**Kick-off memo: surveillance drone that takes off vertically and cruises on a fixed wing**

Our pipeline, border and fire-watch customers work from clearings without a runway, yet need hours of patrol. We'll build them an electric drone that takes off and lands vertically and patrols on its wing. Expect 100 aircraft a year, in the middle price class: endurance comes first, but cost counts.

**Mission**
- Two hours in the air per charge, with one vertical take-off and landing.
- Patrol at 70 km/h or faster, on a cruise budget of 550 W.
- Payload 2 kg, including its stabilised mount. The crew needs day and thermal pictures all round, from the horizon to straight down.
- Control and live video at 20 km.

**Limits**
- Target take-off mass 20 kg. Above 25 kg our customers' permits lapse.
- Span at most 3.6 m.
- It travels by van: no packed piece longer than 1.5 m. Two people assemble it with hand tools.
- Customers keep their chargers, which serve 44.4 V lithium packs.

**Loads and surroundings**
- Gusts and turns to 3.8 g.
- Landings at 3 g, on ground with stones and stubble 30 mm high. Nothing but the landing gear may touch.
- Outdoors, -15 to 40 °C, in light rain.

**Safety**
- Somebody standing at the aircraft must be able to cut power to every propeller without reaching past one, and without relying on the flight computer.

Layout, materials, processes and suppliers are open. Show me where a target is at risk; don't hide it in an average.

The designer's answer:

## What the mission asks of the airframe

I size the structure for 24 kg, not 20. My estimate is 22.7 kg with the camera unit and wiring, and about 24 kg with the whole 2 kg payload.

- Hover: 24 × 9.81 / 4 = 59 N per rotor, if four share it.
- Gust: 24 × 9.81 × 3.8 = 895 N of lift.
- Landing: 24 × 9.81 × 3 / 4 = 177 N per leg.
- Cruise: 550 W × 2 h = 1,100 Wh.

## Hovering and cruising want different propellers

| Choice | Taken | Rejected, and why |
|---|---|---|
| Propulsion | four fixed lift rotors and a pusher | Tilting the lift rotors: at 188 mm pitch they pull at my 22 m/s cruise only above 7,020 rpm, close to the motors' unloaded 7,990, and each needs a swivel |
| Boom spacing | 1,100 mm | 1,000 mm leaves about 6 mm between pusher and rear rotor tips; 1,100 leaves just over 50 |
| Span | 3.2 m | 3.6 m raises bending at the outer wing joint by about a quarter |
| Boom structure | carbon strips inside a thin shell | The plastic shell alone bends about 20 mm at full thrust |
| Skins | formed polycarbonate | Laminated sandwich is lighter, but needs hand lay-up for every skin |

The booms also carry the tail, an inverted V with a flat top, past the pusher. The packs lie in the nose, 225 mm ahead of the rotor centre, against the weight of tail and pusher.

## Lift and thrust

A 22-inch rotor sweeps 0.245 m². At 59 N it needs 59 × 9.9 m/s / 0.7 = 0.83 kW at the shaft. The motor's peak is 2.9 N m at 6,290 rpm, or 1.91 kW. Thrust goes with power to the two-thirds, so the peak is 1.74 times the weight, about 102 N per rotor. Hover torque is 2.9 / 1.74 = 1.7 N m against 1.8 rated, which is a thin margin: how hot the windings get has to be measured on a stand. The motors' own bearings take the thrust.

The 19 × 10 inch pusher advances 254 mm × 7,000 rpm = 30 m/s. Its motor sits on a cross that slides into a collar in the tail cone, and thrust presses it against a lip.

Two 12-cell packs hold 1,420 Wh. Cruise takes 1,100 and three minutes of hover at 3.9 kW take 195, so 9% is left.

## Carrying bending through a wing that comes apart

The main joiner is a 30 × 27 mm carbon tube. One wing's 405 N acts 724 mm outside the fuselage hangers: 293 N m / 912 mm³ = 322 MPa, before the wing's own weight relieves it.

The outer joint is tighter. The outer panel brings about 100 N m, after relief, into a 20 × 18 mm tube: 100 N m / 270 mm³ = 370 MPa. The tubes are therefore ordered with mostly lengthwise fibre, and this joint needs a proof load. The two ribs that hand its moment to the main sleeve are aluminium; the other ribs are plywood, except the nylon hinge rib beside each aileron.

Skins 1 mm thick would ripple alone, so spruce stringers stand between the ribs. Over 55 K an outer skin 947 mm long changes by 947 × 65e-6 × 55 = 3.4 mm. The outer spar is therefore bonded at its two inner ribs and slides in the other two.

## Booms stiffer than their plastic shells

Two 25 × 2 mm carbon strips run on edge through each boom. At peak thrust the front motor bends them with 102 N × 429 mm = 44 N m. Over 417 mm³ that is 105 MPa, with about 4 mm of deflection. Aluminium channels tie the motors to the strips; a milled yoke and a neck tube lead tail loads into them. Between the strips and the wing posts, though, the load still crosses the plastic shells through glued battens and formers, so this joint needs a load test.

## Landing on stones

Each leg is a 6 mm leaf of 7075, its foot rolled to a radius of 54 mm, since tighter bends can crack. At its lower bolt hole, 177 N × 155 mm / 165 mm³ = 166 MPa, or 333 if two legs take it all, against a yield of about 500. The leaf gives about 10 mm at 3 g. The camera ball stands 83 mm up and the pusher's lowest tip 78, which leaves 67 and 68 if it lands level on all four, since the dampers let a 2 kg camera unit sink another 6.

If the rear legs take it all while the front feet just touch, they give about 20 mm and the tail drops further. The rear feet stand 485 mm behind the front ones and the pusher 853, so an upright blade sinks 20 × 853 / 485 = 35 mm and keeps 43. Legs 30 mm shorter, cut from 5 mm, would keep less than 20 there; shorter ones in 6 mm would be stiffer, and the same touchdown would bring more than 3 g. The taller legs cost about 150 g and some drag, and load brackets and bars a fifth more. With the nose more than 4° high the blade keeps less than 30, so the autopilot must land into the wind, which lowers the nose; that isn't programmed yet.

## Moving surfaces and the camera

| Axis | Needs | Has |
|---|---|---|
| Aileron | 0.3 × 296 Pa × 0.050 m² × 0.079 m = 0.35 N m at 22 m/s | 0.5 rated, 1.5 peak |
| Ruddervator | 0.08 N m, worked the same way | the same servo |
| Camera tilt | 0.35 kg, 5 mm off balance: 0.02 N m | 0.06 rated |
| Camera pan | 0.02 N m to reach 60 °/s in 0.1 s | 0.12 rated |

Arm and horn are both 24 mm, so servo torque reaches the hinge one to one. The hinge tubes turn in reamed nylon bores. Pan drag has almost no lever, since the ball sits on the pan axis. A slip ring lets it turn endlessly, and tilt runs from 30° up to 90° down.

Four silicone dampers of 2.5 N/mm carry the unit. With 2 kg they resonate at 11 Hz, well below the propellers' 79 to 117 Hz. The unit's plate is wider than the bore of the ring beneath, so a torn damper can't drop it.

## Making a hundred a year

| Pieces | Material | Process and what it asks |
|---|---|---|
| Fuselage, wing, tail and boom skins | polycarbonate, 1 to 1.8 mm | vacuum forming; each body splits so its halves leave the tool |
| Frames, ribs, webs | plywood, 3 to 6 mm | laser; flat, with slots that locate each other |
| Tips, fairings, camera ball | PA12 | sintering; free curves without a tool |
| Legs, cross mount | 7075-T6 | laser; the feet are rolled |
| Leg brackets | 7075-T6 | milling |
| Tail couplings | 7075-T6 | turning |
| Pusher | beech | routed, varnished, balanced |

Motors, controllers, servos, packs, lift rotors, autopilot, radio, cameras and carbon stock are bought.

## Power and signals

Two 80 A controllers sit in each inner wing, with heat sinks through the lower skin; the pusher's sits in a belly vent. Supply leads enter through the root ribs, and phase leads run inside the booms. Servo leads have plugs at each wing seam and tail coupling.

A latching button on the nose opens the motors' supply without the autopilot. It is reached from ahead, between the two front rotors, 245 mm from the edge of each disc or more. The button must move to the wing tips, one on each: 1,600 - 550 - 279 = 771 mm outside the nearest disc. That costs contacts at each wing joint, and what a loose one does in flight has to be worked out.

## Building, packing and servicing

Frames, trays and leg bars are bonded into one fuselage shell, then the other closes it. Wing skins close over their ribs and wires. Booms are built in their upper shells and bolted under the wings. The camera unit goes up through the belly on four screws; boards and packs come out through two top hatches.

In the field, a thumb screw holds each inner wing, two screws each outer wing, and a hand nut each tail tube. The lift rotors take four screws each, which is slow but needs one key.

## Check against the brief

| Target | Verdict |
|---|---|
| Take-off mass 20 kg | **Missed**: about 22.7 kg, or 24 with full payload. Whether it stays below 25 has to be weighed. Does 24 kg do, or shall we pay for laminated skins, whose saving has to be worked out? |
| Payload 2 kg | To be tested: at 3.8 g, 75 N squeezes the dampers by 7.5 of their 12 mm; it also costs the mass above |
| Two hours, 550 W | To be tested, and the main risk: with a 55% efficient drive it needs a lift-to-drag ratio of 17, with legs and stopped rotors in the stream. The whole airframe's drag has to be worked out first |
| 70 km/h | To be tested; planned cruise is 79 km/h |
| Day and thermal view | **Missed** near the horizon: it turns all round and straight down, but the legs, and the pusher astern, cross the picture near the horizon; roll isn't stabilised. Folding legs and a new camera unit with a roll motor would mend all but the view past the pusher, for more money and for mass that the 25 kg may not leave: do you want them, and will the gap astern do? |
| 20 km link | To be tested; the radio is rated for it |
| Span 3.6 m | Met: 3.2 m |
| Packed length 1.5 m | Met: 1.36 m, the fuselage with pitot and pusher; lift rotors come off |
| Two people, hand tools | To be tested |
| 44.4 V packs | Voltage met: 12 cells × 3.7 V = 44.4 V. Do your customers' chargers fit the packs' SB50 leads? |
| 3.8 g | To be proof loaded; the outer joint is weakest |
| 3 g landing, 30 mm | Level: 67 mm left under the camera, 68 under the pusher. On the rear legs alone, with a blade upright and the front feet just touching: 43 mm, but less than 30 with the nose over 4° high. Brackets, bars and frames need a drop test |
| -15 to 40 °C, light rain | To be tested; hatches are sealed, but the belly is open round the camera, and what keeps spray off the electronics has to be settled. Cold packs give less than 1,420 Wh, which can use up the 9% left: their capacity at -15 °C has to go into the sum |
| Motor stop | **Missed**: it cuts all five propellers without the autopilot, but the hand passes between the front rotors |
| Middle price | Not costed: parts, tooling and labour have to be priced for 100 a year |

Polycarbonate skins buy cheap tooling with mass. That mass also puts the stall near 18 m/s (1.0 m² of wing, lift coefficient 1.15), so cruise is only 1.2 times the stall. Lighter skins are the first improvement I'd make. The autopilot must also start the lift rotors by itself at 20 m/s, 1.1 times the stall, but never on the ground, where the airspeed is low too: this start is locked at power-up, a height reading above 10 m unlocks it, and one below 5 m locks it again. Flight tests have to confirm the speed and the lock, and each start eats into the 9% left.

## Next steps

The model that follows doesn't have the changes of steps 1 and 2 yet. All five steps hold up its release.

1. Settle mass, charger leads and camera view with you, and so whether the legs fold.
2. Wire the stop buttons into the wing tips.
3. Drop-test the legs, level and on the rear pair.
4. Program and fly the landing into the wind and the rotors' automatic start.
5. Work out drag, cold capacity, spray protection and cost, and run the other tests named above.

design.py (build123d, millimetres) builds the pieces and their assembly, and ends with product, the parts list, where each made piece names the folder of its shop programs. Its other words: bodies: what moves as one, the first standing still; joins: how the copies of a body hold; joints: a tree, each at 0 in the pose drawn; loops: pins that close a linkage; order: each copy with the way it comes from, and how far; show: about six seconds of the product at work; yearly: how many are made in a year; spec: the ratings, loads, sizes and flows of such a product; drives: what moves each axis; tools: tool points with their payload; balances: it walks, flies, swims or balances; harnesses: wires and cables with their ends, holds and runs, cut to length. Part 1 of 4:

FILE: design.py
import functools
import math
from bisect import bisect

from build123d import *


PORT, STARBOARD = SIDES = (1, -1)
UPPER, LOWER = 1, -1
CUT, KEEP = Mode.SUBTRACT, Mode.INTERSECT
LOW = (Align.CENTER, Align.CENTER, Align.MIN)
HIGH = (Align.CENTER, Align.CENTER, Align.MAX)
BOND = 0.1  # glue line
PARTING = 0.09  # each half shell stands off its parting, for the glue
GAP = 0.5  # round hatches and covers
DRAFT = 1.5
PAST = 3  # a forming tool reaches this far past the parting
PLY, TRAY_PLY, FRAME_PLY = 3, 4, 6

# Fuselage. Rows: y, half width, belly, crown, fullness below, fullness above
POD_ROWS = [(-708, 8, 310, 326, 2, 2), (-700, 27, 295, 340, 2, 2), (-675, 54, 275, 363, 2.1, 2), (-630, 79, 256, 390, 2.3, 2),
            (-560, 100, 237, 418, 2.6, 2.1), (-450, 117, 218, 443, 3, 2.3), (-300, 125, 205, 459, 3.5, 2.5), (-150, 126, 204, 463, 3.5, 2.5),
            (0, 124, 205, 461, 3.1, 2.5), (190, 117, 207, 448, 2.9, 2.8), (300, 99, 227, 427, 2.7, 2.6), (400, 70, 257, 394, 2.4, 2.2),
            (460, 49, 274, 369, 2.1, 2.1), (490, 37, 281, 355, 2, 2)]
POD_WALL = 1.5
THRUST_Z = 318  # pitot and pusher shaft
NOSE_Y, PITOT_TIP_Y, PITOT_D, PITOT_LENGTH = -706, -797, 6, 115
STUB_ROWS = [(112, 2.5, 3), (102, 4.5, 9), (88, 7, 19), (30, 9, 24)]  # wing root fairing: x, growth all round, growth aft
BELLY_HOLE, SHELL_HOLE = 146, 4.8
LIDAR_Y, LIDAR_SLOT, LIDAR_EARS = 128, (36, 20), 38
VENT_Y, VENT = 282, (38, 68)
HATCHES = {"front": (-490, -150, 86), "rear": (30, 320, 70)}  # from y, to y, half width
HATCH_CORNER, LEDGE, LEDGE_THICK, HATCH_SCREW_IN, SIDE_SCREW_IN = 35, 6, 3, 12, 9
SEAL_IN, SEAL_WIDE, SEAL_FREE, SEAL_HIGH = 1.2, 3, 1.6, 1.1  # foam tape, squeezed 30% in the ledge's groove
STRIP_WIDE = 20  # joining strips inside the shells' seam: crown or belly, from y, to y
STRIPS = {"Crown strip A": (UPPER, -685, -508), "Crown strip B": (UPPER, -143, -54), "Crown strip C": (UPPER, -46, 23), "Crown strip D": (UPPER, 343, 444),
          "Belly strip A": (LOWER, -670, -508), "Belly strip B": (LOWER, -502, -345), "Belly strip C": (LOWER, -46, 114), "Belly strip D": (LOWER, 343, 444)}
FRAMES = {"nose": (-505, PLY), "front leg": (-298, FRAME_PLY), "main": (-50, FRAME_PLY), "rear spar": (118, FRAME_PLY), "rear leg": (187, FRAME_PLY),
          "tail": (340, PLY), "belly": (-235, FRAME_PLY)}  # y, thickness
DRAIN_NOTCH = 10  # in the foot of the belly frame
FIREWALL, FIREWALL_LIP, FIREWALL_BORE, FIREWALL_SPOT_R, FIREWALL_SINK = (445, 479), 6, 56, 38.5, 9
TRAY_Z, TRAY_HALF, DECK_TAIL_HALF, DECK_END_Y = 276, 75, 40, 345
DECK_SLOT_AT, DECK_SLOT = (61, 255), (16, 30)  # leads of the cruise controller
TRAY_TOP = TRAY_Z + TRAY_PLY
SHELF_Z, SHELF_TAB, GPS_Y = 382, 30, -474
PACK, PACK_X, PACK_Y, PACK_PAD, AUTOPILOT_PAD = (66, 215, 120), 33.5, -225, 6, 3
STRAP_YS, STRAP_WIDE, STRAP_THICK = (-275, -172), 20, 1.5
STOP_YS = [PACK_Y + end * (PACK[1] + TRAY_PLY) / 2 for end in (1, -1)]
RAIL_YS, RAIL_HIGH, RAIL_NOTCH, STOP_TAB = (-352, -20), 30, 8, 50
AIRSPEED_Y, RADIO_Y, AUTOPILOT_Y = -478, -19, 37
SWITCH_AT, SWITCH_HOLE = (26, -535), 12.2  # stop and arming buttons on top of the nose, clear of all five propellers
AUTOPILOT, RADIO, AIRSPEED, LIDAR = (85, 44, 13), (72, 48, 18), (22, 28, 14), (30, 18, 12)
AUTOPILOT_SOCKETS = {"outputs": (-12, 15, 10), "supply": (8, 15, 6), "switch": (28, 15, 3), "height": (0, 0, 4), "gimbal": (-28, 0, 2),
                     "airspeed": (-24, -15, 4), "radio": (0, -15, 6), "receiver": (24, -15, 6)}  # x, y, pins
RADIO_SOCKETS, RADIO_VIDEO, SENSOR_SOCKET = {"autopilot": (0, 17, 6), "supply": (22, 17, 2)}, (-22, 17), {"bus": (0, 0, 4)}
RADIO_SMA_X, SMA_HIGH, NIPPLE = 26, 8, (2.2, 9)
BOARDS = {"power": (222, 100, 160), "signal": (88, 100, 44)}  # y, width, length
BOARD_THICK, BOARD_HOLE_IN, STANDOFF = 1.6, 4.5, 10
BOARD_Z = TRAY_TOP + STANDOFF
PIGTAIL_XS, PIGTAIL_Y, PIGTAIL_HOLE = (34, 20), -73.5, 4.4  # where the packs' pigtails are soldered into the power board

# Legs
LEG_ROOTS = [(79, FRAMES["front leg"][0]), (63, FRAMES["rear leg"][0])]  # outer edge of each belly pad
PAD_Z, PAD_HALF, PAD_RAMP = 214, 19, 20
LEG_ANGLE, LEG_THICK, LEG_WIDE, FOOT_WIDE, LEG_RAKE, LEG_CURL, LEG_TOE, LEG_START = 58, 6, 32, 24, 14, 54, 10, 5
LEG_SLOPE = LEG_ANGLE - DRAFT
LEG_STRAIGHT = (PAD_Z - (LEG_CURL + LEG_THICK) * (1 - math.cos(math.radians(LEG_SLOPE)))) / math.sin(math.radians(LEG_SLOPE))
BRACKET_FOOT, BRACKET_FLANGE, BRACKET_THICK, BRACKET_FILLET, CLAMP_THICK = 49, 42, 6, 7, 2
BRACKET_HOLES = [(x, y) for x in (-42, -17) for y in (-9, 9)]
LEG_BOLTS = (16, 34)
LEG_BAR_END, LEG_BAR = 11, (30, 6)  # bar inside the belly
# Two arms of each bar are tenoned into the next frame, and keep the legs from folding fore and aft
BAR_ARM_FRAMES, BAR_ARM_IN, BAR_ARM_WIDE, BAR_TENON = ("belly", "rear spar"), 30, 14, (8, 8)

# Wing, in its own frame: origin on the chord plane, midway between the lift rotors
INCIDENCE = 2.5
WING = Location((0, 0, 410), (-INCIDENCE, 0, 0))
ROOT_X, SEAM_X, TIP_X, HALF_SPAN = 120, 583, 1530, 1600
PLANFORM = [(ROOT_X, -162, 229), (SEAM_X, -101, 241), (TIP_X, 20, 243)]  # x, leading edge, trailing edge
TIP_ROWS = [(1550, 25, 243), (1570, 40, 242), (1586, 68, 239), (1596, 105, 233), (HALF_SPAN, 145, 222)]
WING_THICK, WING_CAMBER = 0.12, 0.02
SKIN = 1
TRAILING = 0.7  # half thickness of a trailing edge
SEAM = 0.3  # skins stand back from the end ribs
INNER_RIBS, OUTER_RIBS = (250, 440), (740, 960, 1250)
INNER_WEBS = (-59.5, 123.5)
OUTER_WEB_Y, OUTER_WEB_SWEEP = -45, 5.5
MAIN_TUBE, REAR_TUBE, OUTER_TUBE = (-30, 5, 32), (100, 4.5, 22), (40, 5, 22)  # sleeves: y, z, diameter
HANGERS, HANGER_WALL = {"main": (MAIN_TUBE, 60), "rear spar": (REAR_TUBE, 80)}, 8  # frame: its sleeve and the x of its hangers
SPAR_BEAM_Z = 390  # the windows of these two frames end here
STRINGER = (3, 8)
STRINGERS = {"A": (125, [(123.2, (-95, -9, 23, 57, 84, 162, 190), (-9, 36, 80, 172))]),  # length, and for each bay: x, y under the upper skin, y on the lower
             "B": (186.5, [(251.7, (-9, 23, 57, 90, 162, 190), (-9, 172))]),
             "C": (138, [(441.7, (-9, 23, 57, 90, 162, 190), (23, 172)), (741.7, (168, 200), (184,)), (1110.3, (), (90,))]),
             "D": (152, [(586.2, (-9, 23, 57, 90, 130, 162, 195), (10, 57, 130, 180))]),
             "E": (216.5, [(741.7, (18, 57, 95), (23, 70))]),
             "F": (286.5, [(961.7, (57, 98), ())]),
             "G": (267.5, [(1251.7, (95,), (95,))])}
CUFF_WALL, CUFF_DEEP = 0.8, 13  # a formed strip laps both skins inside each leading edge
GROMMET_YS, GROMMET_HOLE, LOCK_HOLE = (7.5, 68, 100), 20, 9
ROOT_SLOT, ROOT_BOLT, THUMB_HOLE = (27, 6, 64, 22), (150, 3), 13  # y, z and size
PRINT_WALL = 1.2
PLUG = 10  # how far tips and fairings reach into the skins
BOOM_BOLTS = (-71, 112)
HARDPOINT, HARDPOINT_Z, LOCK_X = (42, 20, 12), -7, 568
TONGUE = (14, 3)
ESC_AT, ESC_PLATE, ESC_WINDOW, ESC_PITCH = (337, 56), (104, 92, 1.5), (66, 26), 34
ESC_BODY, ESC_SOCKET = (70, 31, 12), {"pulses": (10, 8, 2)}
CRUISE_ESC_BODY, CRUISE_FINS, CRADLE_SEAT, CRADLE_SCREW_X, STRAP_PLATE = (40, 78, 14), 8, 4, 26, 2
ESC_SCREWS = [(x, y) for x in (-41, 41) for y in (-37, 0, 37)]
ANTENNA_AT, ANTENNA_LENGTH, ANTENNA_D = (410, 54, -16), 170, 12

# Boom, about the axis of its tail tube. Rows as for the fuselage
BOOM_X, BOOM_Z, ROTOR_Y = 550, -44, 500
BOOM_ROWS = [(-560, 7, -4, 4, 2, 2), (-553, 22, -8, 14, 2.2, 2.6), (-535, 38, -12, 23, 2.4, 4), (-503, 47, -15, 25, 2.5, 5), (-468, 38, -16, 23.5, 2.5, 4.5),
             (-430, 27, -17, 21, 2.6, 3.5), (-370, 24, -17, 21, 3, 3), (390, 24, -17, 21, 3, 3),
             (435, 27, -17, 21, 2.6, 3.5), (468, 39, -16, 23.5, 2.5, 4.5), (498, 46, -16, 25, 2.5, 5), (532, 33, -16, 23.5, 2.3, 4), (565, 19, -16, 18, 2.1, 2.4),
             (600, 16, -16, 16, 2, 2), (687, 16, -16, 16, 2, 2)]
BOOM_STRAIGHT, BOOM_END = (BOOM_ROWS[6][0], BOOM_ROWS[7][0]), BOOM_ROWS[-1][0]
BOOM_WALL = 1.8
DECK_Z, POD_VENT, POD_VENT_CORNER = 22, [(-29, -21), (29, -21), (0, 42)], 12  # flat top of a motor pod, and the shield-shaped opening under it
SEAT_D, SEAT_FLANGE, SEAT_HIGH = 52, 60, 5
SEAT_Z = DECK_Z - BOOM_WALL - BOND - 2
BOOM_SLOTS, BOOM_SLOT = (-12, 76), (22, 44)  # cable ways into the wing
POST_D, POST_FOOT, POST_COLLAR, POST_SINK = 12, -17, 35, 6
POST_LENGTH = HARDPOINT_Z - BOOM_Z - POST_FOOT
SADDLE_Y, SADDLE_LENGTH = 68, 330
LONGERON, LONGERON_AT = (2, 1036, 25), (16.9, -4, 2)
LADDER_HALF = LONGERON_AT[0] + LONGERON[0] / 2 + BOND
CHANNELS, CHANNEL = {"front": 40, "rear": 45}, (54, 20, 2)  # widths; length, height and wall
YOKE_YS, YOKE_HIGH, YOKE_TAIL = (466, 521, 523, 551), 24, 24  # tips of the cheeks, throat, start of the taper, end
NECK_TUBE, NECK_SEAT = (20, 16), 50
BATTEN, BATTEN_Z = (3.8, 10), 1  # backs the shells' seam, and ties them to the longeron
FORMERS = {"boom": (-290, -120, 160, 310), "front pod": (-462,), "rear pod": (462,)}
FORMER_GAP, FORMER_WINDOW = 0.17, (24, 22)
SOCKET_FACE, BONDED, COUPLING_BORE, COUPLING_THREAD, COUPLING_PITCH, SPIGOT_FLANGE = 35, 45, 24, 34, 1.5, 4
COUPLING_Y = BOOM_END + SOCKET_FACE
TAIL_TUBE_D, TAIL_TUBE_END = 30, 958
RING_CORD, RING_Z, RING_GROOVE = 1.5, 9, (32.4, 2)  # an O-ring, squeezed 20%, keeps the hand nut from shaking loose

# Tail, in the frame of the port panel: x runs down the slope to the tube's axis at x = 0
TAIL_SLOPE, TAIL_FLAT = 30, 100
TAIL_LE, TAIL_TE, TAIL_THICK = 922, 1123, 0.11
TAIL_RUN = (BOOM_X - TAIL_FLAT) / math.cos(math.radians(TAIL_SLOPE))
TAIL_TOP = BOOM_Z + TAIL_RUN * math.sin(math.radians(TAIL_SLOPE))
PANEL = Location((BOOM_X, 0, BOOM_Z), (0, TAIL_SLOPE, 0))
PANEL_FROM, PANEL_TO = -495, -48
FAIRING_ROWS = [(915, 17), (975, 17.5), (1030, 16.5), (1085, 12.5), (1120, 7), (1134, 2)]  # y, radius
TAIL_SPAR_Y, TAIL_SPAR_D, TAIL_SPAR_ENDS, TAIL_RIBS = 949, 12, (-510, -20), (-395, -305, -215, -110)
APEX_TONGUE, APEX_TONGUE_YS, APEX_SCREW_X = (64, 14, 4), (958, 1010), -12

# Control surfaces: frame at the inner end of the hinge, span, sweep, nose radii, chords behind the hinge,
# hinge tube, place of the horn, lean of the linkage, turn of the servo, skin edge and web ahead of the hinge
END_GAP = 3
AILERON = dict(frame=Location((892, 149, 3.4), (-2.1, 0, 0)), span=635, sweep=2.6, nose=(11.6, 8.4), chord=(93, 65), tube=8, horn=176, lean=4, turn=0, edge=7, web=15.5)
RUDDERVATOR = dict(frame=Location((PANEL_FROM + END_GAP, 1078, 0)), span=441, sweep=0, nose=(5.8, 5.8), chord=(45, 45), tube=5, horn=312, lean=0, turn=180, edge=5, web=9.5)
AILERON_X = AILERON["frame"].position.X - END_GAP
PIVOT, PIVOT_DEEP, PIVOT_PLAY = 11, 12, 0.1  # a hinge tube stands out so far at each end, into a reamed bore
LINK, ARM, CLEVIS_REACH, CLEVIS_END, ROD_D, ROD_THREAD = 80, 24, 13, 21, 2.5, 13
HORN_EYE = 2.05  # reamed
SERVO_CASE, SERVO_EARS, SERVO_EAR_Z = (36, 15, 30), (-13, 31), -12
COVER_AT, COVER, COVER_SEAT, COVER_SINK = (-17.5, 9), (63, 58), -8, -9.6
COVER_SCREWS = [(x, y) for x in (-45, 10) for y in (-13, 31)]

# Drives
LIFT_MOTOR, CRUISE_MOTOR = (68.6, 36.3), (60, 56)  # diameter, height
MOTOR_CIRCLE, MOTOR_LEAD_R, CRUISE_LEAD_R, ROTOR_CIRCLE = 32, 17, 20, 20
ROTOR_HUB, ROTOR_PITCH, ROTOR_CONE, ROTOR_WASHER = 8, 188, 3, 2
ROTOR_ROWS = [(13, 20, 5.5), (40, 28, 5.2), (68, 44, 4.5), (100, 50, 4), (145, 46, 3.4), (190, 38, 2.8), (230, 30, 2.2), (260, 22, 1.7), (279, 12, 1.2)]  # radius, chord, thickness
ROTORS = [(PORT, -1, -1, 12), (PORT, 1, 1, -15), (STARBOARD, -1, 1, -20), (STARBOARD, 1, -1, 10)]  # side, end, hand, angle
CROSS_Y, CROSS_THICK, CROSS_D, CROSS_THREAD = 468, 8, 66, 9
PUSHER_HUB, PUSHER_FACED, PUSHER_ANGLE, PUSHER_SHAFT, PUSHER_WASHER = 18, 110, 18, 8, (30, 3)
PUSHER_ROWS = [(0, 40, 23, 0), (20, 37, 21.5, 0), (45, 33, 14, 20), (75, 38, 8.5, 25), (110, 41, 6.5, 20), (150, 38, 5.2, 15), (190, 30, 4.2, 12), (220, 22, 3.4, 10.5), (240, 15, 3, 9.5)]  # radius, chord, thickness, angle

# Gimbal, about the ball's centre
GIMBAL = Location((0, -150, 143))
TILT = 10
BALL_R, BALL_WALL, BALL_SIDE, BALL_FACE, BALL_SPLIT = 60, 2, 52, -43, 26
WINDOWS = {"day": (-16, 38), "thermal": (24, 26)}  # z, diameter
WINDOW_THICK = 1.5
BEARING_SEAT, BEARING_BOSS = 24.02, 7  # reamed for the 6802 bearing, which is bonded in
FORK_R, FORK_IN, FORK_OUT, FORK_FLOOR, FORK_WIDE, DISC_D, HEAD_D = 69, 53, 63, 58, 44, 50, 72
CAP_THICK, CAP_CIRCLE, TRUNNION_CIRCLE, TRUNNION_FLANGE, STOP_PIN_R, STOP_PIN_D = 2, 43, 23, 1.5, 16.3, 3
# The gimbal's plate stands on four soft silicone balls (20 Hz under its weight), and these on a ring that hangs from the battery tray
DAMPER, DAMPER_NECK, DAMPER_CIRCLE, GIMBAL_PLATE = 12, 8, 104, 3
CARRIER, CARRIER_CIRCLE, CARRIER_POST = (122, 86), 132, 30
CARRIER_Z = TRAY_Z - GIMBAL.position.Z - CARRIER_POST
PAN_MOTOR, TILT_MOTOR = (46, 24, 13, 30), (35, 20, 7, 16)  # diameter, height, bore, screw circle
PAN_TOP = CARRIER_Z + DAMPER
HUB_THICK, HUB_CIRCLE, SLIP_CIRCLE, SLIP_FLANGE = 3, 58, 18, 2.3
HUB_Z = PAN_TOP - PAN_MOTOR[1] - HUB_THICK
CAMERA_Y, CAMERA_PLATE, CAMERA_PLATE_SCREW, BACK_CIRCLE = 17, 3, 46, 93
CAMERA_SCREWS = [(x * half, WINDOWS[name][0]) for name, half in (("day", 12), ("thermal", 7)) for x in SIDES]
CAMERA_SIZES = {"day": (38, 44, 30), "thermal": (21, 28, 20)}  # side, length, lens
CONTROLLER_SCREWS, CONTROLLER_HIGH = [(15, 19), (-15, -11)], 7.4
CONTROLLER_SOCKETS = {"ring": (-8, -4, 10), "tilt": (10, -4, 6), "day": (2, 9, 4), "thermal": (0, -17, 4)}
CONTROLLER_VIDEO = {"ring": (-13, -11), "day": (12, 9), "thermal": (7, -12)}  # coaxial sockets


# ---------------------------------------------------------------- places

def aim(origin, z, x=None):
    return Location(Plane(origin, x_dir=x, z_dir=z))


def sided(place, side):
    """A place on the port side, or its mirror image for a piece that is mirrored or symmetric in its own x."""
    if side == PORT:
        return place
    p = Plane(place)
    return aim((-p.origin.X, p.origin.Y, p.origin.Z), (-p.z_dir.X, p.z_dir.Y, p.z_dir.Z), (p.x_dir.X, -p.x_dir.Y, -p.x_dir.Z))


def both(*places):
    return [sided(place, side) for side in SIDES for place in places]


def handed(part, side):
    return part if side == PORT else part.mirror(Plane.YZ)


def circle_of(diameter, count=4, start=45):
    return [(diameter / 2 * math.cos(a), diameter / 2 * math.sin(a)) for a in (math.radians(start + 360 * k / count) for k in range(count))]


def hinge(surface):
    """x along the hinge."""
    return surface["frame"] * Rot(0, 0, surface["sweep"])


def hinge_length(surface):
    return surface["span"] / math.cos(math.radians(surface["sweep"]))


def linkage(surface):
    """On the hinge, in the plane of horn and servo arm; the servo lies toward -y."""
    return hinge(surface) * Pos(surface["horn"], 0, 0) * Rot(surface["lean"], 0, 0)


def servo_bay(surface):
    return linkage(surface) * Pos(0, -LINK, 0) * Rot(0, 0, surface["turn"])


def board_holes(name):
    _, wide, long = BOARDS[name]
    return [(a * (wide / 2 - BOARD_HOLE_IN), b * (long / 2 - BOARD_HOLE_IN)) for a in SIDES for b in ((1, 0, -1) if long > wide else SIDES)]


ALONG_X, ALONG_Y, DOWN = aim((0, 0, 0), (1, 0, 0), (0, 1, 0)), aim((0, 0, 0), (0, 1, 0), (1, 0, 0)), Rot(180, 0, 0)
PADS = [Location((x, y, PAD_Z), (0, -DRAFT, 0)) for x, y in LEG_ROOTS]
LEGS = [pad * Rot(0, LEG_ANGLE, 0) for pad in PADS]
ROOT_FACE, PRINT_SLANT = WING * Pos(ROOT_X, 0) * ALONG_X, Rot(50, 0, 0)
BOOM = WING * Pos(BOOM_X, 0, BOOM_Z)
TAIL = WING * PANEL
SEATS = [WING * Pos(side * BOOM_X, end * ROTOR_Y, BOOM_Z + SEAT_Z) * Rot(0, 0, -90 * end) for side, end, _, _ in ROTORS]
LIFTS = [seat * Pos(0, 0, SEAT_HIGH) for seat in SEATS]
BELLS = [lift * Rot(0, 0, 90 + rotor[3]) for lift, rotor in zip(LIFTS, ROTORS)]
CROSS = aim((0, CROSS_Y, THRUST_Z), (0, 1, 0), (0, 0, -1))
CRUISE = CROSS * Pos(0, 0, CROSS_THICK)
PUSHER = CRUISE * Pos(0, 0, CRUISE_MOTOR[1]) * Rot(0, 0, 90 - PUSHER_ANGLE)
BALL = GIMBAL * Rot(TILT, 0, 0)
LINKAGES = [WING * linkage(AILERON), TAIL * linkage(RUDDERVATOR)]
BAYS = [WING * servo_bay(AILERON), TAIL * servo_bay(RUDDERVATOR)]
SERVOS = [bay * aim((0, 0, 0), (1, 0, 0), (0, 0, -1)) for bay in BAYS]
CAMERAS = {name: BALL * Pos(0, CAMERA_Y, z) * ALONG_Y * DOWN for name, (z, _) in WINDOWS.items()}
CONTROLLER_FACE = ALONG_Y * Pos(0, 0, CONTROLLER_HIGH)
AUTOPILOT_TOP, RADIO_TOP = Pos(0, AUTOPILOT_Y, TRAY_TOP + AUTOPILOT_PAD + AUTOPILOT[2]), Pos(0, RADIO_Y, TRAY_TOP + RADIO[2])
AIRSPEED_TOP, LIDAR_TOP = Pos(0, AIRSPEED_Y, TRAY_TOP + AIRSPEED[2]), Pos(0, LIDAR_Y, TRAY_TOP + LIDAR[2])
FIREWALL_SCREWS = [Pos(0, 0, CROSS_THICK / 2) * Rot(0, 0, turn) * ALONG_X for turn in range(45, 360, 90)]  # on the cross mount, z along each arm


# ---------------------------------------------------------------- outer forms

def blend(rows, y):
    """The sizes at y, on curves through the rows that never overshoot them and start as a round nose."""
    spots = [math.sqrt(r[0] - rows[0][0] + 1) for r in rows]
    steps = [b - a for a, b in zip(spots, spots[1:])]
    rates = [[(v - u) / h for u, v in zip(a[1:], b[1:])] for a, b, h in zip(rows, rows[1:], steps)]
    slopes = [rates[0], *([2 * p * q / (p + q) if p * q > 0 else 0 for p, q in zip(a, b)] for a, b in zip(rates, rates[1:])), rates[-1]]
    at = math.sqrt(y - rows[0][0] + 1)
    k = min(max(bisect(spots, at) - 1, 0), len(steps) - 1)
    t, h = (at - spots[k]) / steps[k], steps[k]
    return [(1 + 2 * t) * (1 - t) ** 2 * a + t * (1 - t) ** 2 * h * p + t * t * (3 - 2 * t) * b + t * t * (t - 1) * h * q
            for a, b, p, q in zip(rows[k][1:], rows[k + 1][1:], slopes[k], slopes[k + 1])]


def arch(turn, wide, high, n):
    """A point of a half section over its parting, turn 0 to pi; it leans in by the draft and runs on straight below the parting."""
    c, s = math.cos(turn), math.sin(turn)
    r = (abs(c) ** n + max(s, 0) ** n) ** (-1 / n)
    return (wide - math.tan(math.radians(DRAFT)) * high * r * s) * r * c, high * r * s


def pod_point(y, turn):
    half, belly, crown, below, above = blend(POD_ROWS, y)
    z, x = arch(turn, (crown - belly) / 2, half, above if turn < math.pi / 2 else below)
    return Vector(x, y, (crown + belly) / 2 + z)


def on_pod(x, y, face=UPPER):
    """A place on the crown or belly of the port shell, with z outward."""
    low, high = (0, math.pi / 2) if face == UPPER else (math.pi, math.pi / 2)
    for _ in range(30):
        turn = (low + high) / 2
        low, high = (turn, high) if pod_point(y, turn).X < x else (low, turn)
    across = pod_point(y, low + 0.001) - pod_point(y, low - 0.001) if x else Vector(face, 0, 0)
    return aim(pod_point(y, low), across.cross(pod_point(y + 0.5, low) - pod_point(y - 0.5, low)), across)


def boom_point(face, y, turn):
    half, belly, crown, below, above = blend(BOOM_ROWS, y)
    x, z = arch(turn, half, crown if face > 0 else -belly, above if face > 0 else below)
    return Vector(-face * x, y, face * z)


def half_body(point, stations, parting, wall, past):
    """A smooth half body on one side of its parting plane, wall inside the outer surface and reaching past the parting."""
    def normal(y, turn):
        return (point(y, turn + 0.001) - point(y, turn - 0.001)).cross(point(y + 0.01, turn) - point(y, turn)).normalized()

    sections = []
    for y in stations:
        over = math.atan(past / point(y, math.pi / 2).dot(parting))
        turns = [-over + (math.pi + 2 * over) * k / 20 for k in range(21)]
        normals = [normal(y, t) for t in turns]
        shift = round(-wall * sum(n.Y for n in normals) / len(normals), 2)
        ring = [point(y, t) + Vector(0, shift, 0) - Vector(n.X, 0, n.Z) * ((wall + n.Y * shift) / (1 - n.Y ** 2)) for t, n in zip(turns, normals)]
        for k in (0, -1):
            ring[k] -= parting * (ring[k].dot(parting) + past)
        sections.append(Wire([Edge.make_spline(ring, parameters=list(range(21))), Edge.make_line(ring[-1], ring[0])]))
    return Solid.make_loft(sections)


def stations(first, last, count):
    """Sections that lie close at the nose and wider apart behind it."""
    return [first - 1 + (1 + (math.sqrt(last - first + 1) - 1) * k / count) ** 2 for k in range(count + 1)]


@functools.cache
def pod_body(wall=0.0, past=0.0):
    return half_body(pod_point, [*stations(POD_ROWS[0][0], 340, 36), 385, 420, 445, 465, 480, POD_ROWS[-1][0] + past], Vector(1, 0, 0), wall, past)


@functools.cache
def boom_body(face, wall=0.0, past=0.0):
    """Two motor pods, each with a straight length behind it."""
    faces = []
    for along, end in ((stations(BOOM_ROWS[0][0], BOOM_STRAIGHT[0], 28), BOOM_STRAIGHT[1]), (range(BOOM_STRAIGHT[1], BOOM_ROWS[-2][0] + 1, 7), BOOM_END + past)):
        pod = half_body(functools.partial(boom_point, face), along, Vector(0, 0, face), wall, past).faces().sort_by(Axis.Y)
        straight = Solid.extrude(pod[-1], (0, end - along[-1], 0)).faces().sort_by(Axis.Y)
        faces += [*pod[1 if faces else 0:-1], *straight[1:None if faces else -1]]
    body = Solid(Shell(faces))
    return body.cut(block(-60, 60, -600, 600, DECK_Z - wall, 60)) if face == UPPER else body


def block(x0, x1, y0, y1, z0, z1):
    return Solid.make_box(abs(x1 - x0), abs(y1 - y0), abs(z1 - z0), Plane((min(x0, x1), min(y0, y1), min(z0, z1))))


def wing_foil(x):
    """Leading edge, trailing edge, thickness and camber of the wing at x."""
    (x0, le0, te0), (x1, le1, te1) = PLANFORM[:2] if x < SEAM_X else PLANFORM[1:]
    t = (x - x0) / (x1 - x0)
    return le0 + (le1 - le0) * t, te0 + (te1 - te0) * t, WING_THICK, WING_CAMBER


def tail_foil(x=0):
    return TAIL_LE, TAIL_TE, TAIL_THICK, 0


def foil_point(foil, face, root, wall=0.0):
    """(y, z) on the upper (face 1) or lower side of a four-digit section, at the square root of its chord's share."""
    le, te, thick, camber = foil

    def outside(q):
        s = q * q
        half = 5 * thick * (te - le) * (0.2969 * q - 0.126 * s - 0.3516 * s ** 2 + 0.2843 * s ** 3 - 0.1036 * s ** 4) + TRAILING * s
        return Vector(le + (te - le) * s, 4 * camber * (te - le) * s * (1 - s) * (1 - s / 2) + face * half)

    way = (outside(root + 1e-6) - outside(root)).normalized()
    spot = outside(root) + Vector(way.Y, -way.X) * (wall * face)
    return spot.X, spot.Y


def foil_z(foil, face, y, wall=0.0):
    return foil_point(foil, face, math.sqrt((y - foil[0]) / (foil[1] - foil[0])), wall)[1]


def foil_side(foil, x, face, wall=0.0, end=1.0, start=0.0):
    a, b = math.sqrt(start), math.sqrt(end)
    points = [Vector(x, *foil_point(foil, face, a + (b - a) * k / 14, wall)) for k in range(15)]
    return Edge.make_spline(points if start else [Vector(x, foil[0] + wall, 0), *points[1:]], parameters=list(range(15)))


def closed(edges, *corners):
    """A wire of these edges, closed by straight lines through the corners."""
    ring = [edges[-1] @ 1, *corners, edges[0] @ 0]
    return Wire([*edges, *(Edge.make_line(a, b) for a, b in zip(ring, ring[1:]))])


def foil_wire(foil, x, wall=0.0, end=1.0, start=0.0):
    """The section at x, wall inside the skin, between two shares of its chord."""
    upper, lower = (foil_side(foil, x, face, wall, end, start) for face in (UPPER, LOWER))
    return Wire([upper, Edge.make_line(upper @ 1, lower @ 1), lower, *([Edge.make_line(lower @ 0, upper @ 0)] if start else [])])


def foil_body(foil, x0, x1, *inside):
    return Solid.make_loft([foil_wire(foil(x), x, *inside) for x in (x0, x1)], ruled=True)


def half_wire(edges, face, past):
    """Closes a half section along the chord plane or, with draft, past it."""
    nose, tail = edges[0] @ 0, edges[-1] @ 1
    if not past:
        return closed(edges, Vector(tail.X, tail.Y, 0))
    return closed(edges, Vector(tail.X, tail.Y + past / 10, -face * past), Vector(nose.X, nose.Y - past / 10, -face * past))


def half_foil(foil, x0, x1, face, wall=0.0, past=0.0):
    """The upper or lower half of a panel; with wall and past, the room under its skin."""
    a, b = foil(x0), foil(x1)
    ends = [(x, [u + (v - u) * (x - x0) / (x1 - x0) for u, v in zip(a, b)]) for x in (x0 - 2 * past, x1 + 2 * past)]
    return Solid.make_loft([half_wire([foil_side(f, x, face, wall)], face, past) for x, f in ends], ruled=True)


@functools.cache
def panel_body(foil, wall=0.0):
    """The whole outer wing panel or tail panel."""
    return foil_body(foil, *((SEAM_X, TIP_X) if foil is wing_foil else (PANEL_FROM, PANEL_TO)), wall)


def surface_side(surface, x, face, wall=0.0):
    """Round nose and flat side of a control surface at x."""
    t = x / surface["span"]
    nose, chord = (a + (b - a) * t for a, b in (surface["nose"], surface["chord"]))
    y, r = x * math.tan(math.radians(surface["sweep"])), nose - wall
    slope = math.asin((nose - TRAILING) / chord)
    shoulder = Vector(x, y + r * math.sin(slope), face * r * math.cos(slope))
    return [Edge.make_three_point_arc((x, y - r, 0), (x, y - r * math.sqrt(0.5), face * r * math.sqrt(0.5)), shoulder),
            Edge.make_line(shoulder, (x, y + chord, face * (TRAILING - wall)))]


def half_surface(surface, wall=0.0, past=0.0):
    return Solid.make_loft([half_wire(surface_side(surface, x, UPPER, wall), UPPER, past) for x in (-2 * past, surface["span"] + 2 * past)], ruled=True)


def stub_body(wall):
    """The fairing that carries the wing root, with a round trailing edge."""
    le, te, thick, camber = wing_foil(ROOT_X)
    rim = [(ROOT_X - wall, POD_WALL + BOND, 0)] if wall else [(ROOT_X, 0.7, 0), (ROOT_X - 1, POD_WALL, 0)]
    sections = []
    for x, grow, aft in rim + STUB_ROWS:
        foil = (le, te + aft, thick * (te - le) / (te + aft - le), camber)
        upper, lower = (foil_side(foil, x, face, wall - grow) for face in (UPPER, LOWER))
        a, b = upper @ 1, lower @ 1
        sections.append(WING * Wire([upper, Edge.make_three_point_arc(a, (a + b) / 2 + (0, 0.44 * (a - b).length, 0), b), lower]))
    return Solid.make_loft(sections, ruled=True)


def pad_channel(pad, wall):
    """The flat channel across the belly that takes a pair of leg brackets."""
    half, run = PAD_HALF + wall * math.tan(math.radians(PAD_RAMP / 2)), 20 / math.tan(math.radians(PAD_RAMP))
    ring = [(-100, -half, wall), (-100, half, wall), (-100, half + run, wall - 20), (-100, -half - run, wall - 20)]
    return pad * Solid.extrude(Face(Wire.make_polygon(ring)), (150, 0, 0))


@functools.cache
def pod_form(wall=0.0, past=0.0):
    return pod_body(wall, past).cut(*(pad_channel(pad, wall) for pad in PADS))


def rod(place, diameter, start, end):
    """A cylinder on the z axis of a place."""
    return place * Pos(0, 0, min(start, end)) * Solid.make_cylinder(diameter / 2, abs(end - start))


def slab(place, wide, long, corner, start, end):
    """A rounded rectangle at a place, from start to end along its z."""
    with BuildPart() as part:
        with BuildSketch(Plane(place).offset(start)):
            RectangleRounded(wide, long, corner)
        extrude(amount=end - start)
    return part.part


def ball(radius):
    return ALONG_X * Solid.make_sphere(radius)


def turned(*profile):
    """A piece turned about z from (radius, z) corners."""
    with BuildPart() as part:
        with BuildSketch(Plane.XZ):
            Polygon(*profile, align=None)
        revolve(axis=Axis.Z)
    return part.part


def bored(outside, inside):
    """A turned ring from its outer profile, and its inner profile from the same end or the diameter of a plain bore."""
    if not isinstance(inside, list):
        inside = [(inside / 2, outside[0][1]), (inside / 2, outside[-1][1])]
    return turned(*outside, *inside[::-1])


# ---------------------------------------------------------------- fuselage

def hatch_prism(name, grow=0.0):
    y0, y1, half = HATCHES[name]
    return slab(Pos(0, (y0 + y1) / 2), 2 * (half + grow), y1 - y0 + 2 * grow, HATCH_CORNER + grow, 370, 480)


def hatch_screws(name):
    """One at each end and one at each side, square to the skin."""
    y0, y1, half = HATCHES[name]
    return [on_pod(0, y0 + HATCH_SCREW_IN), on_pod(0, y1 - HATCH_SCREW_IN), *both(on_pod(half - SIDE_SCREW_IN, (y0 + y1) / 2))]


SWITCH, CRADLE = on_pod(*SWITCH_AT), on_pod(0, VENT_Y, LOWER) * Rot(0, 180, 0)
CRUISE_ESC = CRADLE * Pos(0, 0, CRADLE_SEAT)
STRAP_SEAT = CRUISE_ESC * Pos(0, 0, CRUISE_ESC_BODY[2])


def root_openings(bolt=5.3):
    """Sleeves, cable way and wing bolt, in the (y, z) of the wing."""
    with BuildSketch() as sketch:
        for y, z, d in (MAIN_TUBE, REAR_TUBE, (*ROOT_BOLT, bolt)):
            with Locations((y, z)):
                Circle(d / 2 + BOND)
        with Locations(ROOT_SLOT[:2]):
            SlotOverall(*ROOT_SLOT[2:])
    return sketch.sketch


def belly_openings():
    with BuildSketch() as sketch:
        with Locations((0, GIMBAL.position.Y)):
            Circle(BELLY_HOLE / 2)
        with Locations((0, LIDAR_Y)):
            SlotOverall(*LIDAR_SLOT)
        with Locations((0, VENT_Y)):
            RectangleRounded(*VENT, 7)
    return sketch.sketch


@functools.cache
def make_fuselage_shell(side=PORT):
    if side == STARBOARD:
        return handed(make_fuselage_shell(PORT), side)
    with BuildPart() as part:
        add(pod_form(0, -PARTING))
        add(pod_form(POD_WALL, PAST), mode=CUT)
        add(block(-50, 50, NOSE_Y - 10, NOSE_Y + BOND, 200, 400), mode=CUT)
        add([hatch_prism(name) for name in HATCHES], mode=CUT)
        add([rod(pad * Pos(*hole), SHELL_HOLE, -1, 3) for pad in PADS for hole in BRACKET_HOLES], mode=CUT)
        add([rod(SWITCH, SWITCH_HOLE, -4, 2), *(rod(CROSS * screw, FIREWALL_SINK, CROSS_D / 2, CROSS_D) for screw in FIREWALL_SCREWS)], mode=CUT)
        extrude(belly_openings(), TRAY_Z, dir=(0, 0, 1), mode=CUT)
        extrude(ROOT_FACE * root_openings(THUMB_HOLE), ROOT_X / 2, dir=(-1, 0, 0), mode=CUT)
    return part.part


def make_root_fairing(side):
    """Bonded onto the fuselage's side; it is drawn at the slant at which it fits the printer."""
    with BuildPart() as fairing:
        add(stub_body(0))
        add([stub_body(POD_WALL), pod_body(-BOND / 2)], mode=CUT)
        extrude(ROOT_FACE * root_openings(), 2 * POD_WALL, dir=(-1, 0, 0), mode=CUT)
    with BuildPart() as part:
        add(PRINT_SLANT * fairing.part)
    return handed(part.part, side)


def make_hatch(name):
    with BuildPart() as part:
        add(pod_body())
        add(hatch_prism(name, -GAP), mode=KEEP)
        add(pod_body(POD_WALL, PAST), mode=CUT)
        mirror(about=Plane.YZ)
        add([rod(screw, SHELL_HOLE, -4, 2) for screw in hatch_screws(name)], mode=CUT)
    return part.part


def seal_band(name, play=0.0):
    """The port half of the seal's track, from the floor of its groove outward."""
    band = hatch_prism(name, play - SEAL_IN).cut(hatch_prism(name, -SEAL_IN - SEAL_WIDE - play), block(-100, 0, -600, 600, 300, 500))
    return band.cut(pod_body(POD_WALL + SEAL_HIGH, PAST))


def make_hatch_ledge(name):
    """Bonded under the rim of the opening; the hatch is screwed down on it, and on the seal in its groove."""
    lugs = [slab(screw, 12, 24, 5, -9, 5) for screw in hatch_screws(name)[:3]]
    with BuildPart() as part:
        add(hatch_prism(name, LEDGE))
        add([hatch_prism(name, -LEDGE), block(-100, 0, -600, 600, 300, 500)], mode=CUT)
        add(pod_body(POD_WALL + LEDGE_THICK, PAST), mode=CUT)
        add([lug & block(0, 100, -600, 600, 300, 500) for lug in lugs])
        add(pod_body(POD_WALL + BOND, PAST), mode=KEEP)
        add(seal_band(name, 0.3), mode=CUT)
        mirror(about=Plane.YZ)
        add([rod(screw, 5, -12, 2) for screw in hatch_screws(name)], mode=CUT)
    return part.part


def make_hatch_seal(name):
    """At its free thickness."""
    with BuildPart() as part:
        add(seal_band(name))
        add(pod_body(POD_WALL + SEAL_HIGH - SEAL_FREE, PAST), mode=KEEP)
        mirror(about=Plane.YZ)
    return part.part


def make_seam_strip(name):
    """Bonded into the port shell first; it guides the starboard shell's edge and laps both."""
    face, y0, y1 = STRIPS[name]
    with BuildPart() as part:
        add(block(0, STRIP_WIDE / 2, y0, y1, THRUST_Z, THRUST_Z + face * 200))
        add(pod_body(POD_WALL + BOND, PAST), mode=KEEP)
        add(pod_body(POD_WALL + BOND + PRINT_WALL, PAST), mode=CUT)
        mirror(about=Plane.YZ)
    return part.part


def pod_section(y, thick):
    """The inside of the fuselage at the smaller face of a frame, less the glue line, in (x, z)."""
    at = y + math.copysign(thick / 2, y - GIMBAL.position.Y)
    cut = pod_body(POD_WALL, PAST) & block(0, 200, at, at + 1, 0, 500)
    edge = cut.faces().sort_by(Axis.Y)[0].edges().sort_by(SortBy.LENGTH)[-1]
    middle = Vector(0, at, (edge @ 0 + edge @ 1).Z / 2)
    spots = [p - (p - middle).normalized() * BOND for p in (edge @ (k / 24) for k in range(25))]
    with BuildSketch() as sketch:
        with BuildLine():
            Spline(*((p.X, p.Z) for p in spots), *((-p.X, p.Z) for p in spots[-2:0:-1]), periodic=True)
        make_face()
    return sketch.sketch


def sleeve_centre(tube):
    return (WING * Pos(0, *tube[:2])).position


def make_frame(name):
    y, thick = FRAMES[name]
    half, belly, crown, *_ = blend(POD_ROWS, y)
    with BuildPart() as part:
        with BuildSketch(Plane.XZ):
            add(pod_section(y, thick))
            with BuildSketch(mode=CUT) as windows:
                with Locations((0, (belly + crown) / 2)):
                    Ellipse(half - 17, (crown - belly) / 2 - 20)
                if name in HANGERS:
                    with Locations((0, SPAR_BEAM_Z + 50)):
                        Rectangle(300, 100, mode=CUT)  # beam round the hangers' mortises
                with Locations((0, TRAY_TOP - 12)):
                    Rectangle(300, 24, mode=CUT)  # beam under the tray
                if name == "nose":
                    with Locations((0, SHELF_Z + PLY / 2)):
                        Rectangle(300, 18, mode=CUT)
                if "leg" in name:  # a full web over the leg bar
                    Rectangle(300, 2 * TRAY_Z, mode=CUT)
                    with Locations((0, TRAY_Z - 26)):
                        Circle(12)
                fillet(windows.edges().filter_by(GeomType.LINE).vertices(), 2.5)
            with Locations((0, TRAY_Z + 5)):
                Rectangle(2 * (DECK_TAIL_HALF if name == "tail" else TRAY_HALF) + 2 * BOND, 10, mode=CUT)
            if name == "nose":
                with Locations((0, SHELF_Z + PLY / 2)):
                    Rectangle(SHELF_TAB + 2 * BOND, PLY + 2 * BOND, mode=CUT)
            if name == "tail":
                with Locations((0, TRAY_Z - 19)):
                    SlotOverall(44, 20, mode=CUT)  # the cruise motor's phases
            if name in HANGERS:
                tube, x = HANGERS[name]
                with Locations(*((side * x, sleeve_centre(tube).Z) for side in SIDES)):
                    Rectangle(FRAME_PLY + 2 * BOND, tube[2] + 2 * BOND, mode=CUT)
            if name == "rear spar":  # open under the hatch
                with Locations((0, crown)):
                    Rectangle(2 * HATCHES["rear"][2] - 4, 180, mode=CUT)
                    Rectangle(300, 50, mode=CUT)
            if "leg" in name:
                root = LEG_ROOTS[name == "rear leg"][0]
                with Locations(*(Pos(side * root, PAD_Z) * Rot(0, 0, side * DRAFT) for side in SIDES)):
                    with Locations((0, POD_WALL + BOND - 10)):
                        Rectangle(2 * root + 1, 20, mode=CUT)
                with Locations(*(Pos(side * root, PAD_Z) * Rot(0, 0, side * DRAFT) * Pos(-side * root, POD_WALL) for side in SIDES)):
                    Rectangle(2 * (root - LEG_BAR_END) + 1, 2 * (LEG_BAR[1] + BOND), mode=CUT)
            if name in BAR_ARM_FRAMES:
                root = LEG_ROOTS[BAR_ARM_FRAMES.index(name)][0]
                with Locations(*(Pos(side * root, PAD_Z) * Rot(0, 0, side * DRAFT) * Pos(-side * BAR_ARM_IN, POD_WALL + LEG_BAR[1] / 2) for side in SIDES)):
                    Rectangle(BAR_TENON[0] + 4 * BOND, LEG_BAR[1] + 2 * BOND, mode=CUT)
            if name == "belly":
                with Locations((0, belly + POD_WALL)):
                    Circle(DRAIN_NOTCH / 2, mode=CUT)
        extrude(amount=thick / 2, both=True)
        if name == "belly":
            split(bisect_by=Plane.XY.offset(TRAY_Z), keep=Keep.BOTTOM)  # it ends under the battery tray
        if "leg" in name:
            split(bisect_by=Plane.XY.offset(round(crown) - 60), keep=Keep.BOTTOM)  # open under the hatch
    return part.part


def make_spar_hanger(name):
    """An eye round a centre sleeve, tenoned into its frame: the fuselage hangs on four of them."""
    (tube, _), (y, thick) = HANGERS[name], FRAMES[name]
    r, reach = tube[2] / 2 + HANGER_WALL, y - sleeve_centre(tube).Y
    shoulder = reach - math.copysign(thick / 2 + BOND, reach)
    with BuildPart() as part:
        with BuildSketch(Plane.YZ):
            with Locations((shoulder, 0)):
                SlotCenterToCenter(2 * abs(shoulder), 2 * r)
            with Locations((shoulder + math.copysign(50, reach), 0)):
                Rectangle(100, 100, mode=CUT)
            with Locations((reach, 0)):
                Rectangle(thick + 4 * BOND, tube[2])
            Circle(tube[2] / 2 + BOND, mode=CUT)
        extrude(amount=FRAME_PLY / 2, both=True)
    return part.part


def make_firewall():
    """A collar that is bonded into the tail cone over its whole outside. The cross mount slides in from behind, and thrusts against its lip."""
    with BuildPart() as part:
        add(block(0, 100, *FIREWALL, 200, 400))
        add(pod_body(POD_WALL + BOND, PAST), mode=KEEP)
        add(pod_body(POD_WALL + LEDGE_THICK, PAST) & block(-10, 100, 400, CROSS_Y - FIREWALL_LIP, 200, 400), mode=CUT)
        mirror(about=Plane.YZ)
        seat, end = CROSS_D / 2 + BOND, FIREWALL[1] - CROSS_Y
        add(CROSS * turned((0, -10), (FIREWALL_BORE / 2, -10), (FIREWALL_BORE / 2, 0), (seat, 0), (seat, end - 1), (seat + 2, end + 1), (0, end + 1)), mode=CUT)
        for screw in FIREWALL_SCREWS:
            add([rod(CROSS * screw, 4.5, 20, CROSS_D), rod(CROSS * screw, FIREWALL_SINK, FIREWALL_SPOT_R, CROSS_D)], mode=CUT)
    return part.part


def make_controller_cradle():
    """Bonded round the belly vent; it holds the cruise controller with its fins in the outside air."""
    wide, long, high = CRUISE_ESC_BODY
    with BuildPart() as part:
        add(slab(CRADLE, wide + 24, long + 14, 8, -5, CRADLE_SEAT + 3) & block(0, 100, 0, 500, 100, 300))
        add(pod_body(POD_WALL + BOND, PAST), mode=KEEP)
        add(rod(CRUISE_ESC * Pos(CRADLE_SCREW_X, 0), 10, 1, high))
        add(rod(STRAP_SEAT * Pos(CRADLE_SCREW_X, 0), 4, -7, 0), mode=CUT)
        mirror(about=Plane.YZ)
        add([slab(CRUISE_ESC, wide + 0.6, long + 0.6, 2, 0, high), slab(CRADLE, *VENT, 7, -5, high)], mode=CUT)
    return part.part


def make_controller_strap():
    with BuildPart() as part:
        with BuildSketch():
            SlotCenterToCenter(2 * CRADLE_SCREW_X - 4, 16)
            with GridLocations(2 * CRADLE_SCREW_X, 1, 2, 1):
                Circle(1.7, mode=CUT)
        extrude(amount=STRAP_PLATE)
    return part.part


def make_battery_tray():
    y0, y1 = FRAMES["nose"][0] - 5, FRAMES["main"][0] - BOND
    with BuildPart() as part:
        with BuildSketch():
            with Locations((0, (y0 + y1) / 2)):
                RectangleRounded(2 * TRAY_HALF, y1 - y0, 2)
            with Locations((0, -436), (0, -380)):
                RectangleRounded(96, 42, 12, mode=CUT)
            with Locations(*((side * (PACK_X + PACK[0] / 2 + 1), y) for side in SIDES for y in STRAP_YS)):
                RectangleRounded(4, STRAP_WIDE + 3, 1, mode=CUT)
            with Locations((0, GIMBAL.position.Y)), Locations(*circle_of(CARRIER_CIRCLE)):
                Circle(1.7, mode=CUT)
            with Locations(*((0, y) for y in STOP_YS)):
                Rectangle(STOP_TAB + 2 * BOND, TRAY_PLY + 2 * BOND, mode=CUT)
            with Locations((0, -76)):
                RectangleRounded(60, 28, 8, mode=CUT)  # gimbal leads
        extrude(amount=TRAY_PLY)
    return part.part


def make_battery_stop():
    """One before and one behind the packs, let into the tray and both rails."""
    with BuildPart() as part:
        with BuildSketch(Plane.XZ):
            with Locations((0, TRAY_PLY + RAIL_HIGH / 2)):
                Rectangle(2 * (TRAY_HALF - TRAY_PLY - BOND), RAIL_HIGH)
            with Locations((0, TRAY_PLY + RAIL_HIGH - RAIL_NOTCH / 2)):
                Rectangle(2 * TRAY_HALF, RAIL_NOTCH)
            with Locations((0, TRAY_PLY)):
                Rectangle(STOP_TAB, 2 * TRAY_PLY)
        extrude(amount=TRAY_PLY / 2, both=True)
    return part.part


def make_battery_rail():
    """Stands on the tray's edge and makes a channel of it; it runs on over the main frame onto the deck."""
    with BuildPart() as part:
        with BuildSketch(Plane.YZ) as sketch:
            with Locations((sum(RAIL_YS) / 2, RAIL_HIGH / 2)):
                Rectangle(RAIL_YS[1] - RAIL_YS[0], RAIL_HIGH)
            fillet(sketch.vertices().group_by(Axis.Y)[-1], 5)
            with Locations(*((y, RAIL_HIGH) for y in STOP_YS)):
                Rectangle(TRAY_PLY + 2 * BOND, 2 * (RAIL_NOTCH + BOND), mode=CUT)
        extrude(amount=TRAY_PLY / 2, both=True)
    return part.part


def make_battery_pad():
    with BuildPart() as part:
        with BuildSketch():
            RectangleRounded(2 * PACK_X + PACK[0] - 6, PACK[1] - 6, 6)
            with Locations((0, GIMBAL.position.Y - PACK_Y)), Locations(*circle_of(CARRIER_CIRCLE)[2:]):
                Circle(5, mode=CUT)
        extrude(amount=PACK_PAD)
    return part.part


def make_avionics_deck():
    y0 = FRAMES["main"][0] + BOND
    edge = [(TRAY_HALF, y0), (TRAY_HALF, 300), (DECK_TAIL_HALF, 332), (DECK_TAIL_HALF, DECK_END_Y)]
    with BuildPart() as part:
        with BuildSketch() as sketch:
            Polygon(*edge, *((-x, y) for x, y in edge[::-1]), align=None)
            fillet(sketch.vertices(), 2)
            for name, (y, wide, long) in BOARDS.items():
                with Locations((0, y)):
                    RectangleRounded(wide - 24, long - 18, 8, mode=CUT)
                    with Locations(*board_holes(name)):
                        Circle(1.7, mode=CUT)
            with Locations((0, LIDAR_Y)):
                SlotOverall(26, 14, mode=CUT)
                with GridLocations(LIDAR_EARS, 1, 2, 1):
                    Circle(1.7, mode=CUT)
            with Locations(*both(Pos(*DECK_SLOT_AT))):
                RectangleRounded(*DECK_SLOT, 4, mode=CUT)
        extrude(amount=TRAY_PLY)
    return part.part


def make_receiver_shelf():
    with BuildPart() as part:
        with BuildSketch():
            RectangleRounded(56, 2 * (GPS_Y - FRAMES["nose"][0]) - PLY, 4)
            with Locations((0, FRAMES["nose"][0] - GPS_Y)):
                Rectangle(SHELF_TAB, 2 * PLY)
        extrude(amount=PLY)
    return part.part


def make_autopilot_pad():
    with BuildPart() as part:
        with BuildSketch():
            RectangleRounded(76, 38, 4)
        extrude(amount=AUTOPILOT_PAD)
    return part.part

PITOT_BUSH = [(4.5, 12), (5.5, 3), (12.5, 0.8), (12.5, 0), (7, 0), (7, -9.5), (6.5, -10)], PITOT_D + BOND


def make_pitot_bush():
    return bored(*PITOT_BUSH)


# ---------------------------------------------------------------- legs

def make_leg_bracket():
    way = Vector(1, 0).rotate(Axis.Z, -LEG_ANGLE)
    tip, under = way * BRACKET_FLANGE, Vector(way.Y, -way.X) * BRACKET_THICK
    throat = Vector(-BRACKET_THICK * math.tan(math.radians(LEG_ANGLE / 2)), -BRACKET_THICK)
    with BuildPart() as part:
        with BuildSketch(Plane.XZ) as sketch:
            Polygon((-BRACKET_FOOT, 0), (-BRACKET_FOOT, -BRACKET_THICK), throat, tip + under, tip, (0, 0), align=None)
            fillet(sketch.vertices().sort_by_distance(throat)[0], BRACKET_FILLET)
        extrude(amount=LEG_WIDE / 2, both=True)
        with Locations(*BRACKET_HOLES, *(Rot(0, LEG_ANGLE, 0) * Pos(s, 0) for s in LEG_BOLTS)):
            Cylinder(2.25, 3 * BRACKET_THICK, mode=CUT)
    return part.part


def leg_outline(length):
    """The leg seen square to its straight part, ending in a round toe at length."""
    top, foot = LEG_WIDE / 2, FOOT_WIDE / 2
    with BuildSketch() as sketch:
        Polygon((LEG_START, -top), (BRACKET_FLANGE, -top), (LEG_STRAIGHT, -LEG_RAKE - foot), (length, -LEG_RAKE - foot),
                (length, foot - LEG_RAKE), (LEG_STRAIGHT, foot - LEG_RAKE), (BRACKET_FLANGE, top), (LEG_START, top), align=None)
        fillet(sketch.vertices().group_by(Axis.X)[-1], LEG_TOE)
        fillet(sketch.vertices().group_by(Axis.X)[0], 2)
        with Locations(*((s, 0) for s in LEG_BOLTS)):
            Circle(2.25, mode=CUT)
    return sketch.sketch


def make_leg(side):
    """A leaf spring with a curled foot."""
    curl = Axis((LEG_STRAIGHT, 0, LEG_THICK + LEG_CURL), (0, -1, 0))
    sole = Plane(Pos(curl.position) * Rot(0, -LEG_SLOPE, 0) * Pos(0, -LEG_RAKE, -LEG_THICK - LEG_CURL))
    with BuildPart() as part:
        extrude(leg_outline(LEG_STRAIGHT + 30), LEG_THICK)
        split(bisect_by=Plane.YZ.offset(LEG_STRAIGHT), keep=Keep.BOTTOM)
        revolve(part.faces().sort_by(Axis.X)[-1], curl, LEG_SLOPE)
        with BuildSketch(sole):
            RectangleRounded(2 * LEG_TOE + 0.02, FOOT_WIDE, LEG_TOE)
            split(bisect_by=Plane.YZ)
        extrude(amount=LEG_THICK)
    return handed(part.part, side)


def make_leg_clamp():
    with BuildPart() as part:
        with BuildSketch():
            with Locations((sum(LEG_BOLTS) / 2, 0)):
                RectangleRounded(36, LEG_WIDE, 3)
            with Locations(*((s, 0) for s in LEG_BOLTS)):
                Circle(2.25, mode=CUT)
        extrude(amount=CLAMP_THICK)
    return part.part


def leg_bar_holes(root):
    return [half * Pos(root + x, y) for half in (Pos(), Rot(0, 2 * DRAFT, 0) * Rot(0, 0, 180)) for x, y in BRACKET_HOLES]


def leg_bar_outline(k):
    """The bar with its two arms, before it is bent."""
    (root, y), (frame_y, thick) = LEG_ROOTS[k], FRAMES[BAR_ARM_FRAMES[k]]
    shoulder = frame_y - y - math.copysign(thick / 2 + BOND, frame_y - y)
    with BuildSketch() as sketch:
        Rectangle(2 * (root - LEG_BAR_END), LEG_BAR[0])
        with Locations(*both(Pos(root - BAR_ARM_IN, shoulder / 2))):
            Rectangle(BAR_ARM_WIDE, abs(shoulder))
        fillet(sketch.vertices().filter_by_position(Axis.Y, -LEG_BAR[0], LEG_BAR[0]), 3)
        with Locations(*both(Pos(root - BAR_ARM_IN, shoulder))):
            RectangleRounded(BAR_TENON[0], 2 * BAR_TENON[1], 1.5)
    return sketch.sketch


def make_leg_bar(k):
    """Joins a pair of brackets inside the belly, so that their landing moments cancel. It follows the shells' draft; the origin is under its bend."""
    root = LEG_ROOTS[k][0]
    middle = Plane(Rot(0, DRAFT, 0) * ALONG_X)
    with BuildPart() as part:
        with BuildSketch():
            add(leg_bar_outline(k))
            with Locations(*((root + x, y) for x, y in BRACKET_HOLES)):
                Circle(2, mode=CUT)  # M4
        extrude(amount=LEG_BAR[1])
        split(bisect_by=middle)
        mirror(about=middle)
    return part.part


# ---------------------------------------------------------------- wing

def esc_bay():
    """On the lower skin of the port inner wing, z into the wing."""
    x, y = ESC_AT
    low = lambda dx, dy: Vector(x + dx, y + dy, foil_z(wing_foil(x + dx), LOWER, y + dy))
    across, aft = low(40, 0) - low(-40, 0), low(0, 40) - low(0, -40)
    return aim(low(0, 0), across.cross(aft), across)


def boom_openings():
    """Posts and cable ways between wing and boom."""
    with BuildSketch() as sketch:
        with Locations(*((0, y) for y in BOOM_BOLTS)):
            Circle(POST_D / 2 + BOND)
        with Locations(*((0, y) for y in BOOM_SLOTS)):
            RectangleRounded(*BOOM_SLOT, 8)
    return sketch.sketch


def inner_skin_openings(face):
    with BuildSketch() as sketch:
        if face == UPPER:
            with Locations(*((LOCK_X, y) for y in BOOM_BOLTS)):
                Circle(LOCK_HOLE / 2)  # the driver reaches the panel screws
        else:
            with Locations(ESC_AT):
                RectangleRounded(ESC_PLATE[0] + 2 * GAP, ESC_PLATE[1] + 2 * GAP, 4 + GAP)
            with Locations(ANTENNA_AT[:2]):
                Circle(7)
            with Locations((BOOM_X, 0)):
                add(boom_openings())
    return sketch.sketch


def cover_opening(surface):
    middle = (servo_bay(surface) * Pos(*COVER_AT, COVER_SINK)).position
    with BuildSketch() as sketch:
        with Locations((middle.X, middle.Y)):
            RectangleRounded(COVER[0] + 2 * GAP, COVER[1] + 2 * GAP, 4 + GAP, rotation=surface["sweep"])
    return sketch.sketch


def outer_skin_openings(face):
    a, b = ((hinge(AILERON) * Pos(x, -AILERON["edge"])).position for x in (-END_GAP, AILERON["span"] + 12))
    with BuildSketch() as sketch:
        Polygon((AILERON_X, a.Y), (b.X, b.Y), (b.X, 255), (AILERON_X, 255), align=None)
        fillet(sketch.vertices(), 2)
        if face == LOWER:
            add(cover_opening(AILERON))
    return sketch.sketch


def skin(foil, x0, x1, face, openings=None):
    with BuildPart() as part:
        add(half_foil(foil, x0, x1, face))
        add(half_foil(foil, x0, x1, face, SKIN, PAST), mode=CUT)
        split(bisect_by=Plane((0, 0, face * PARTING), z_dir=(0, 0, face)))
        if openings:
            extrude(openings, 50, both=True, mode=CUT)
    return part.part


def make_inner_skin(face, side):
    return handed(skin(wing_foil, ROOT_X + SEAM, SEAM_X - SEAM, face, inner_skin_openings(face)), side)


def make_outer_skin(face, side):
    return handed(skin(wing_foil, SEAM_X + SEAM, TIP_X - BOND, face, outer_skin_openings(face)), side)


def rib_outline(x, end=0.92):
    """The inside of the wing at the smaller face of a rib, in (y, z)."""
    return Plane.YZ.to_local_coords(Face(foil_wire(wing_foil(x + PLY / 2), 0, SKIN + BOND, end)))


def camber_z(x, y):
    return (foil_z(wing_foil(x), UPPER, y) + foil_z(wing_foil(x), LOWER, y)) / 2
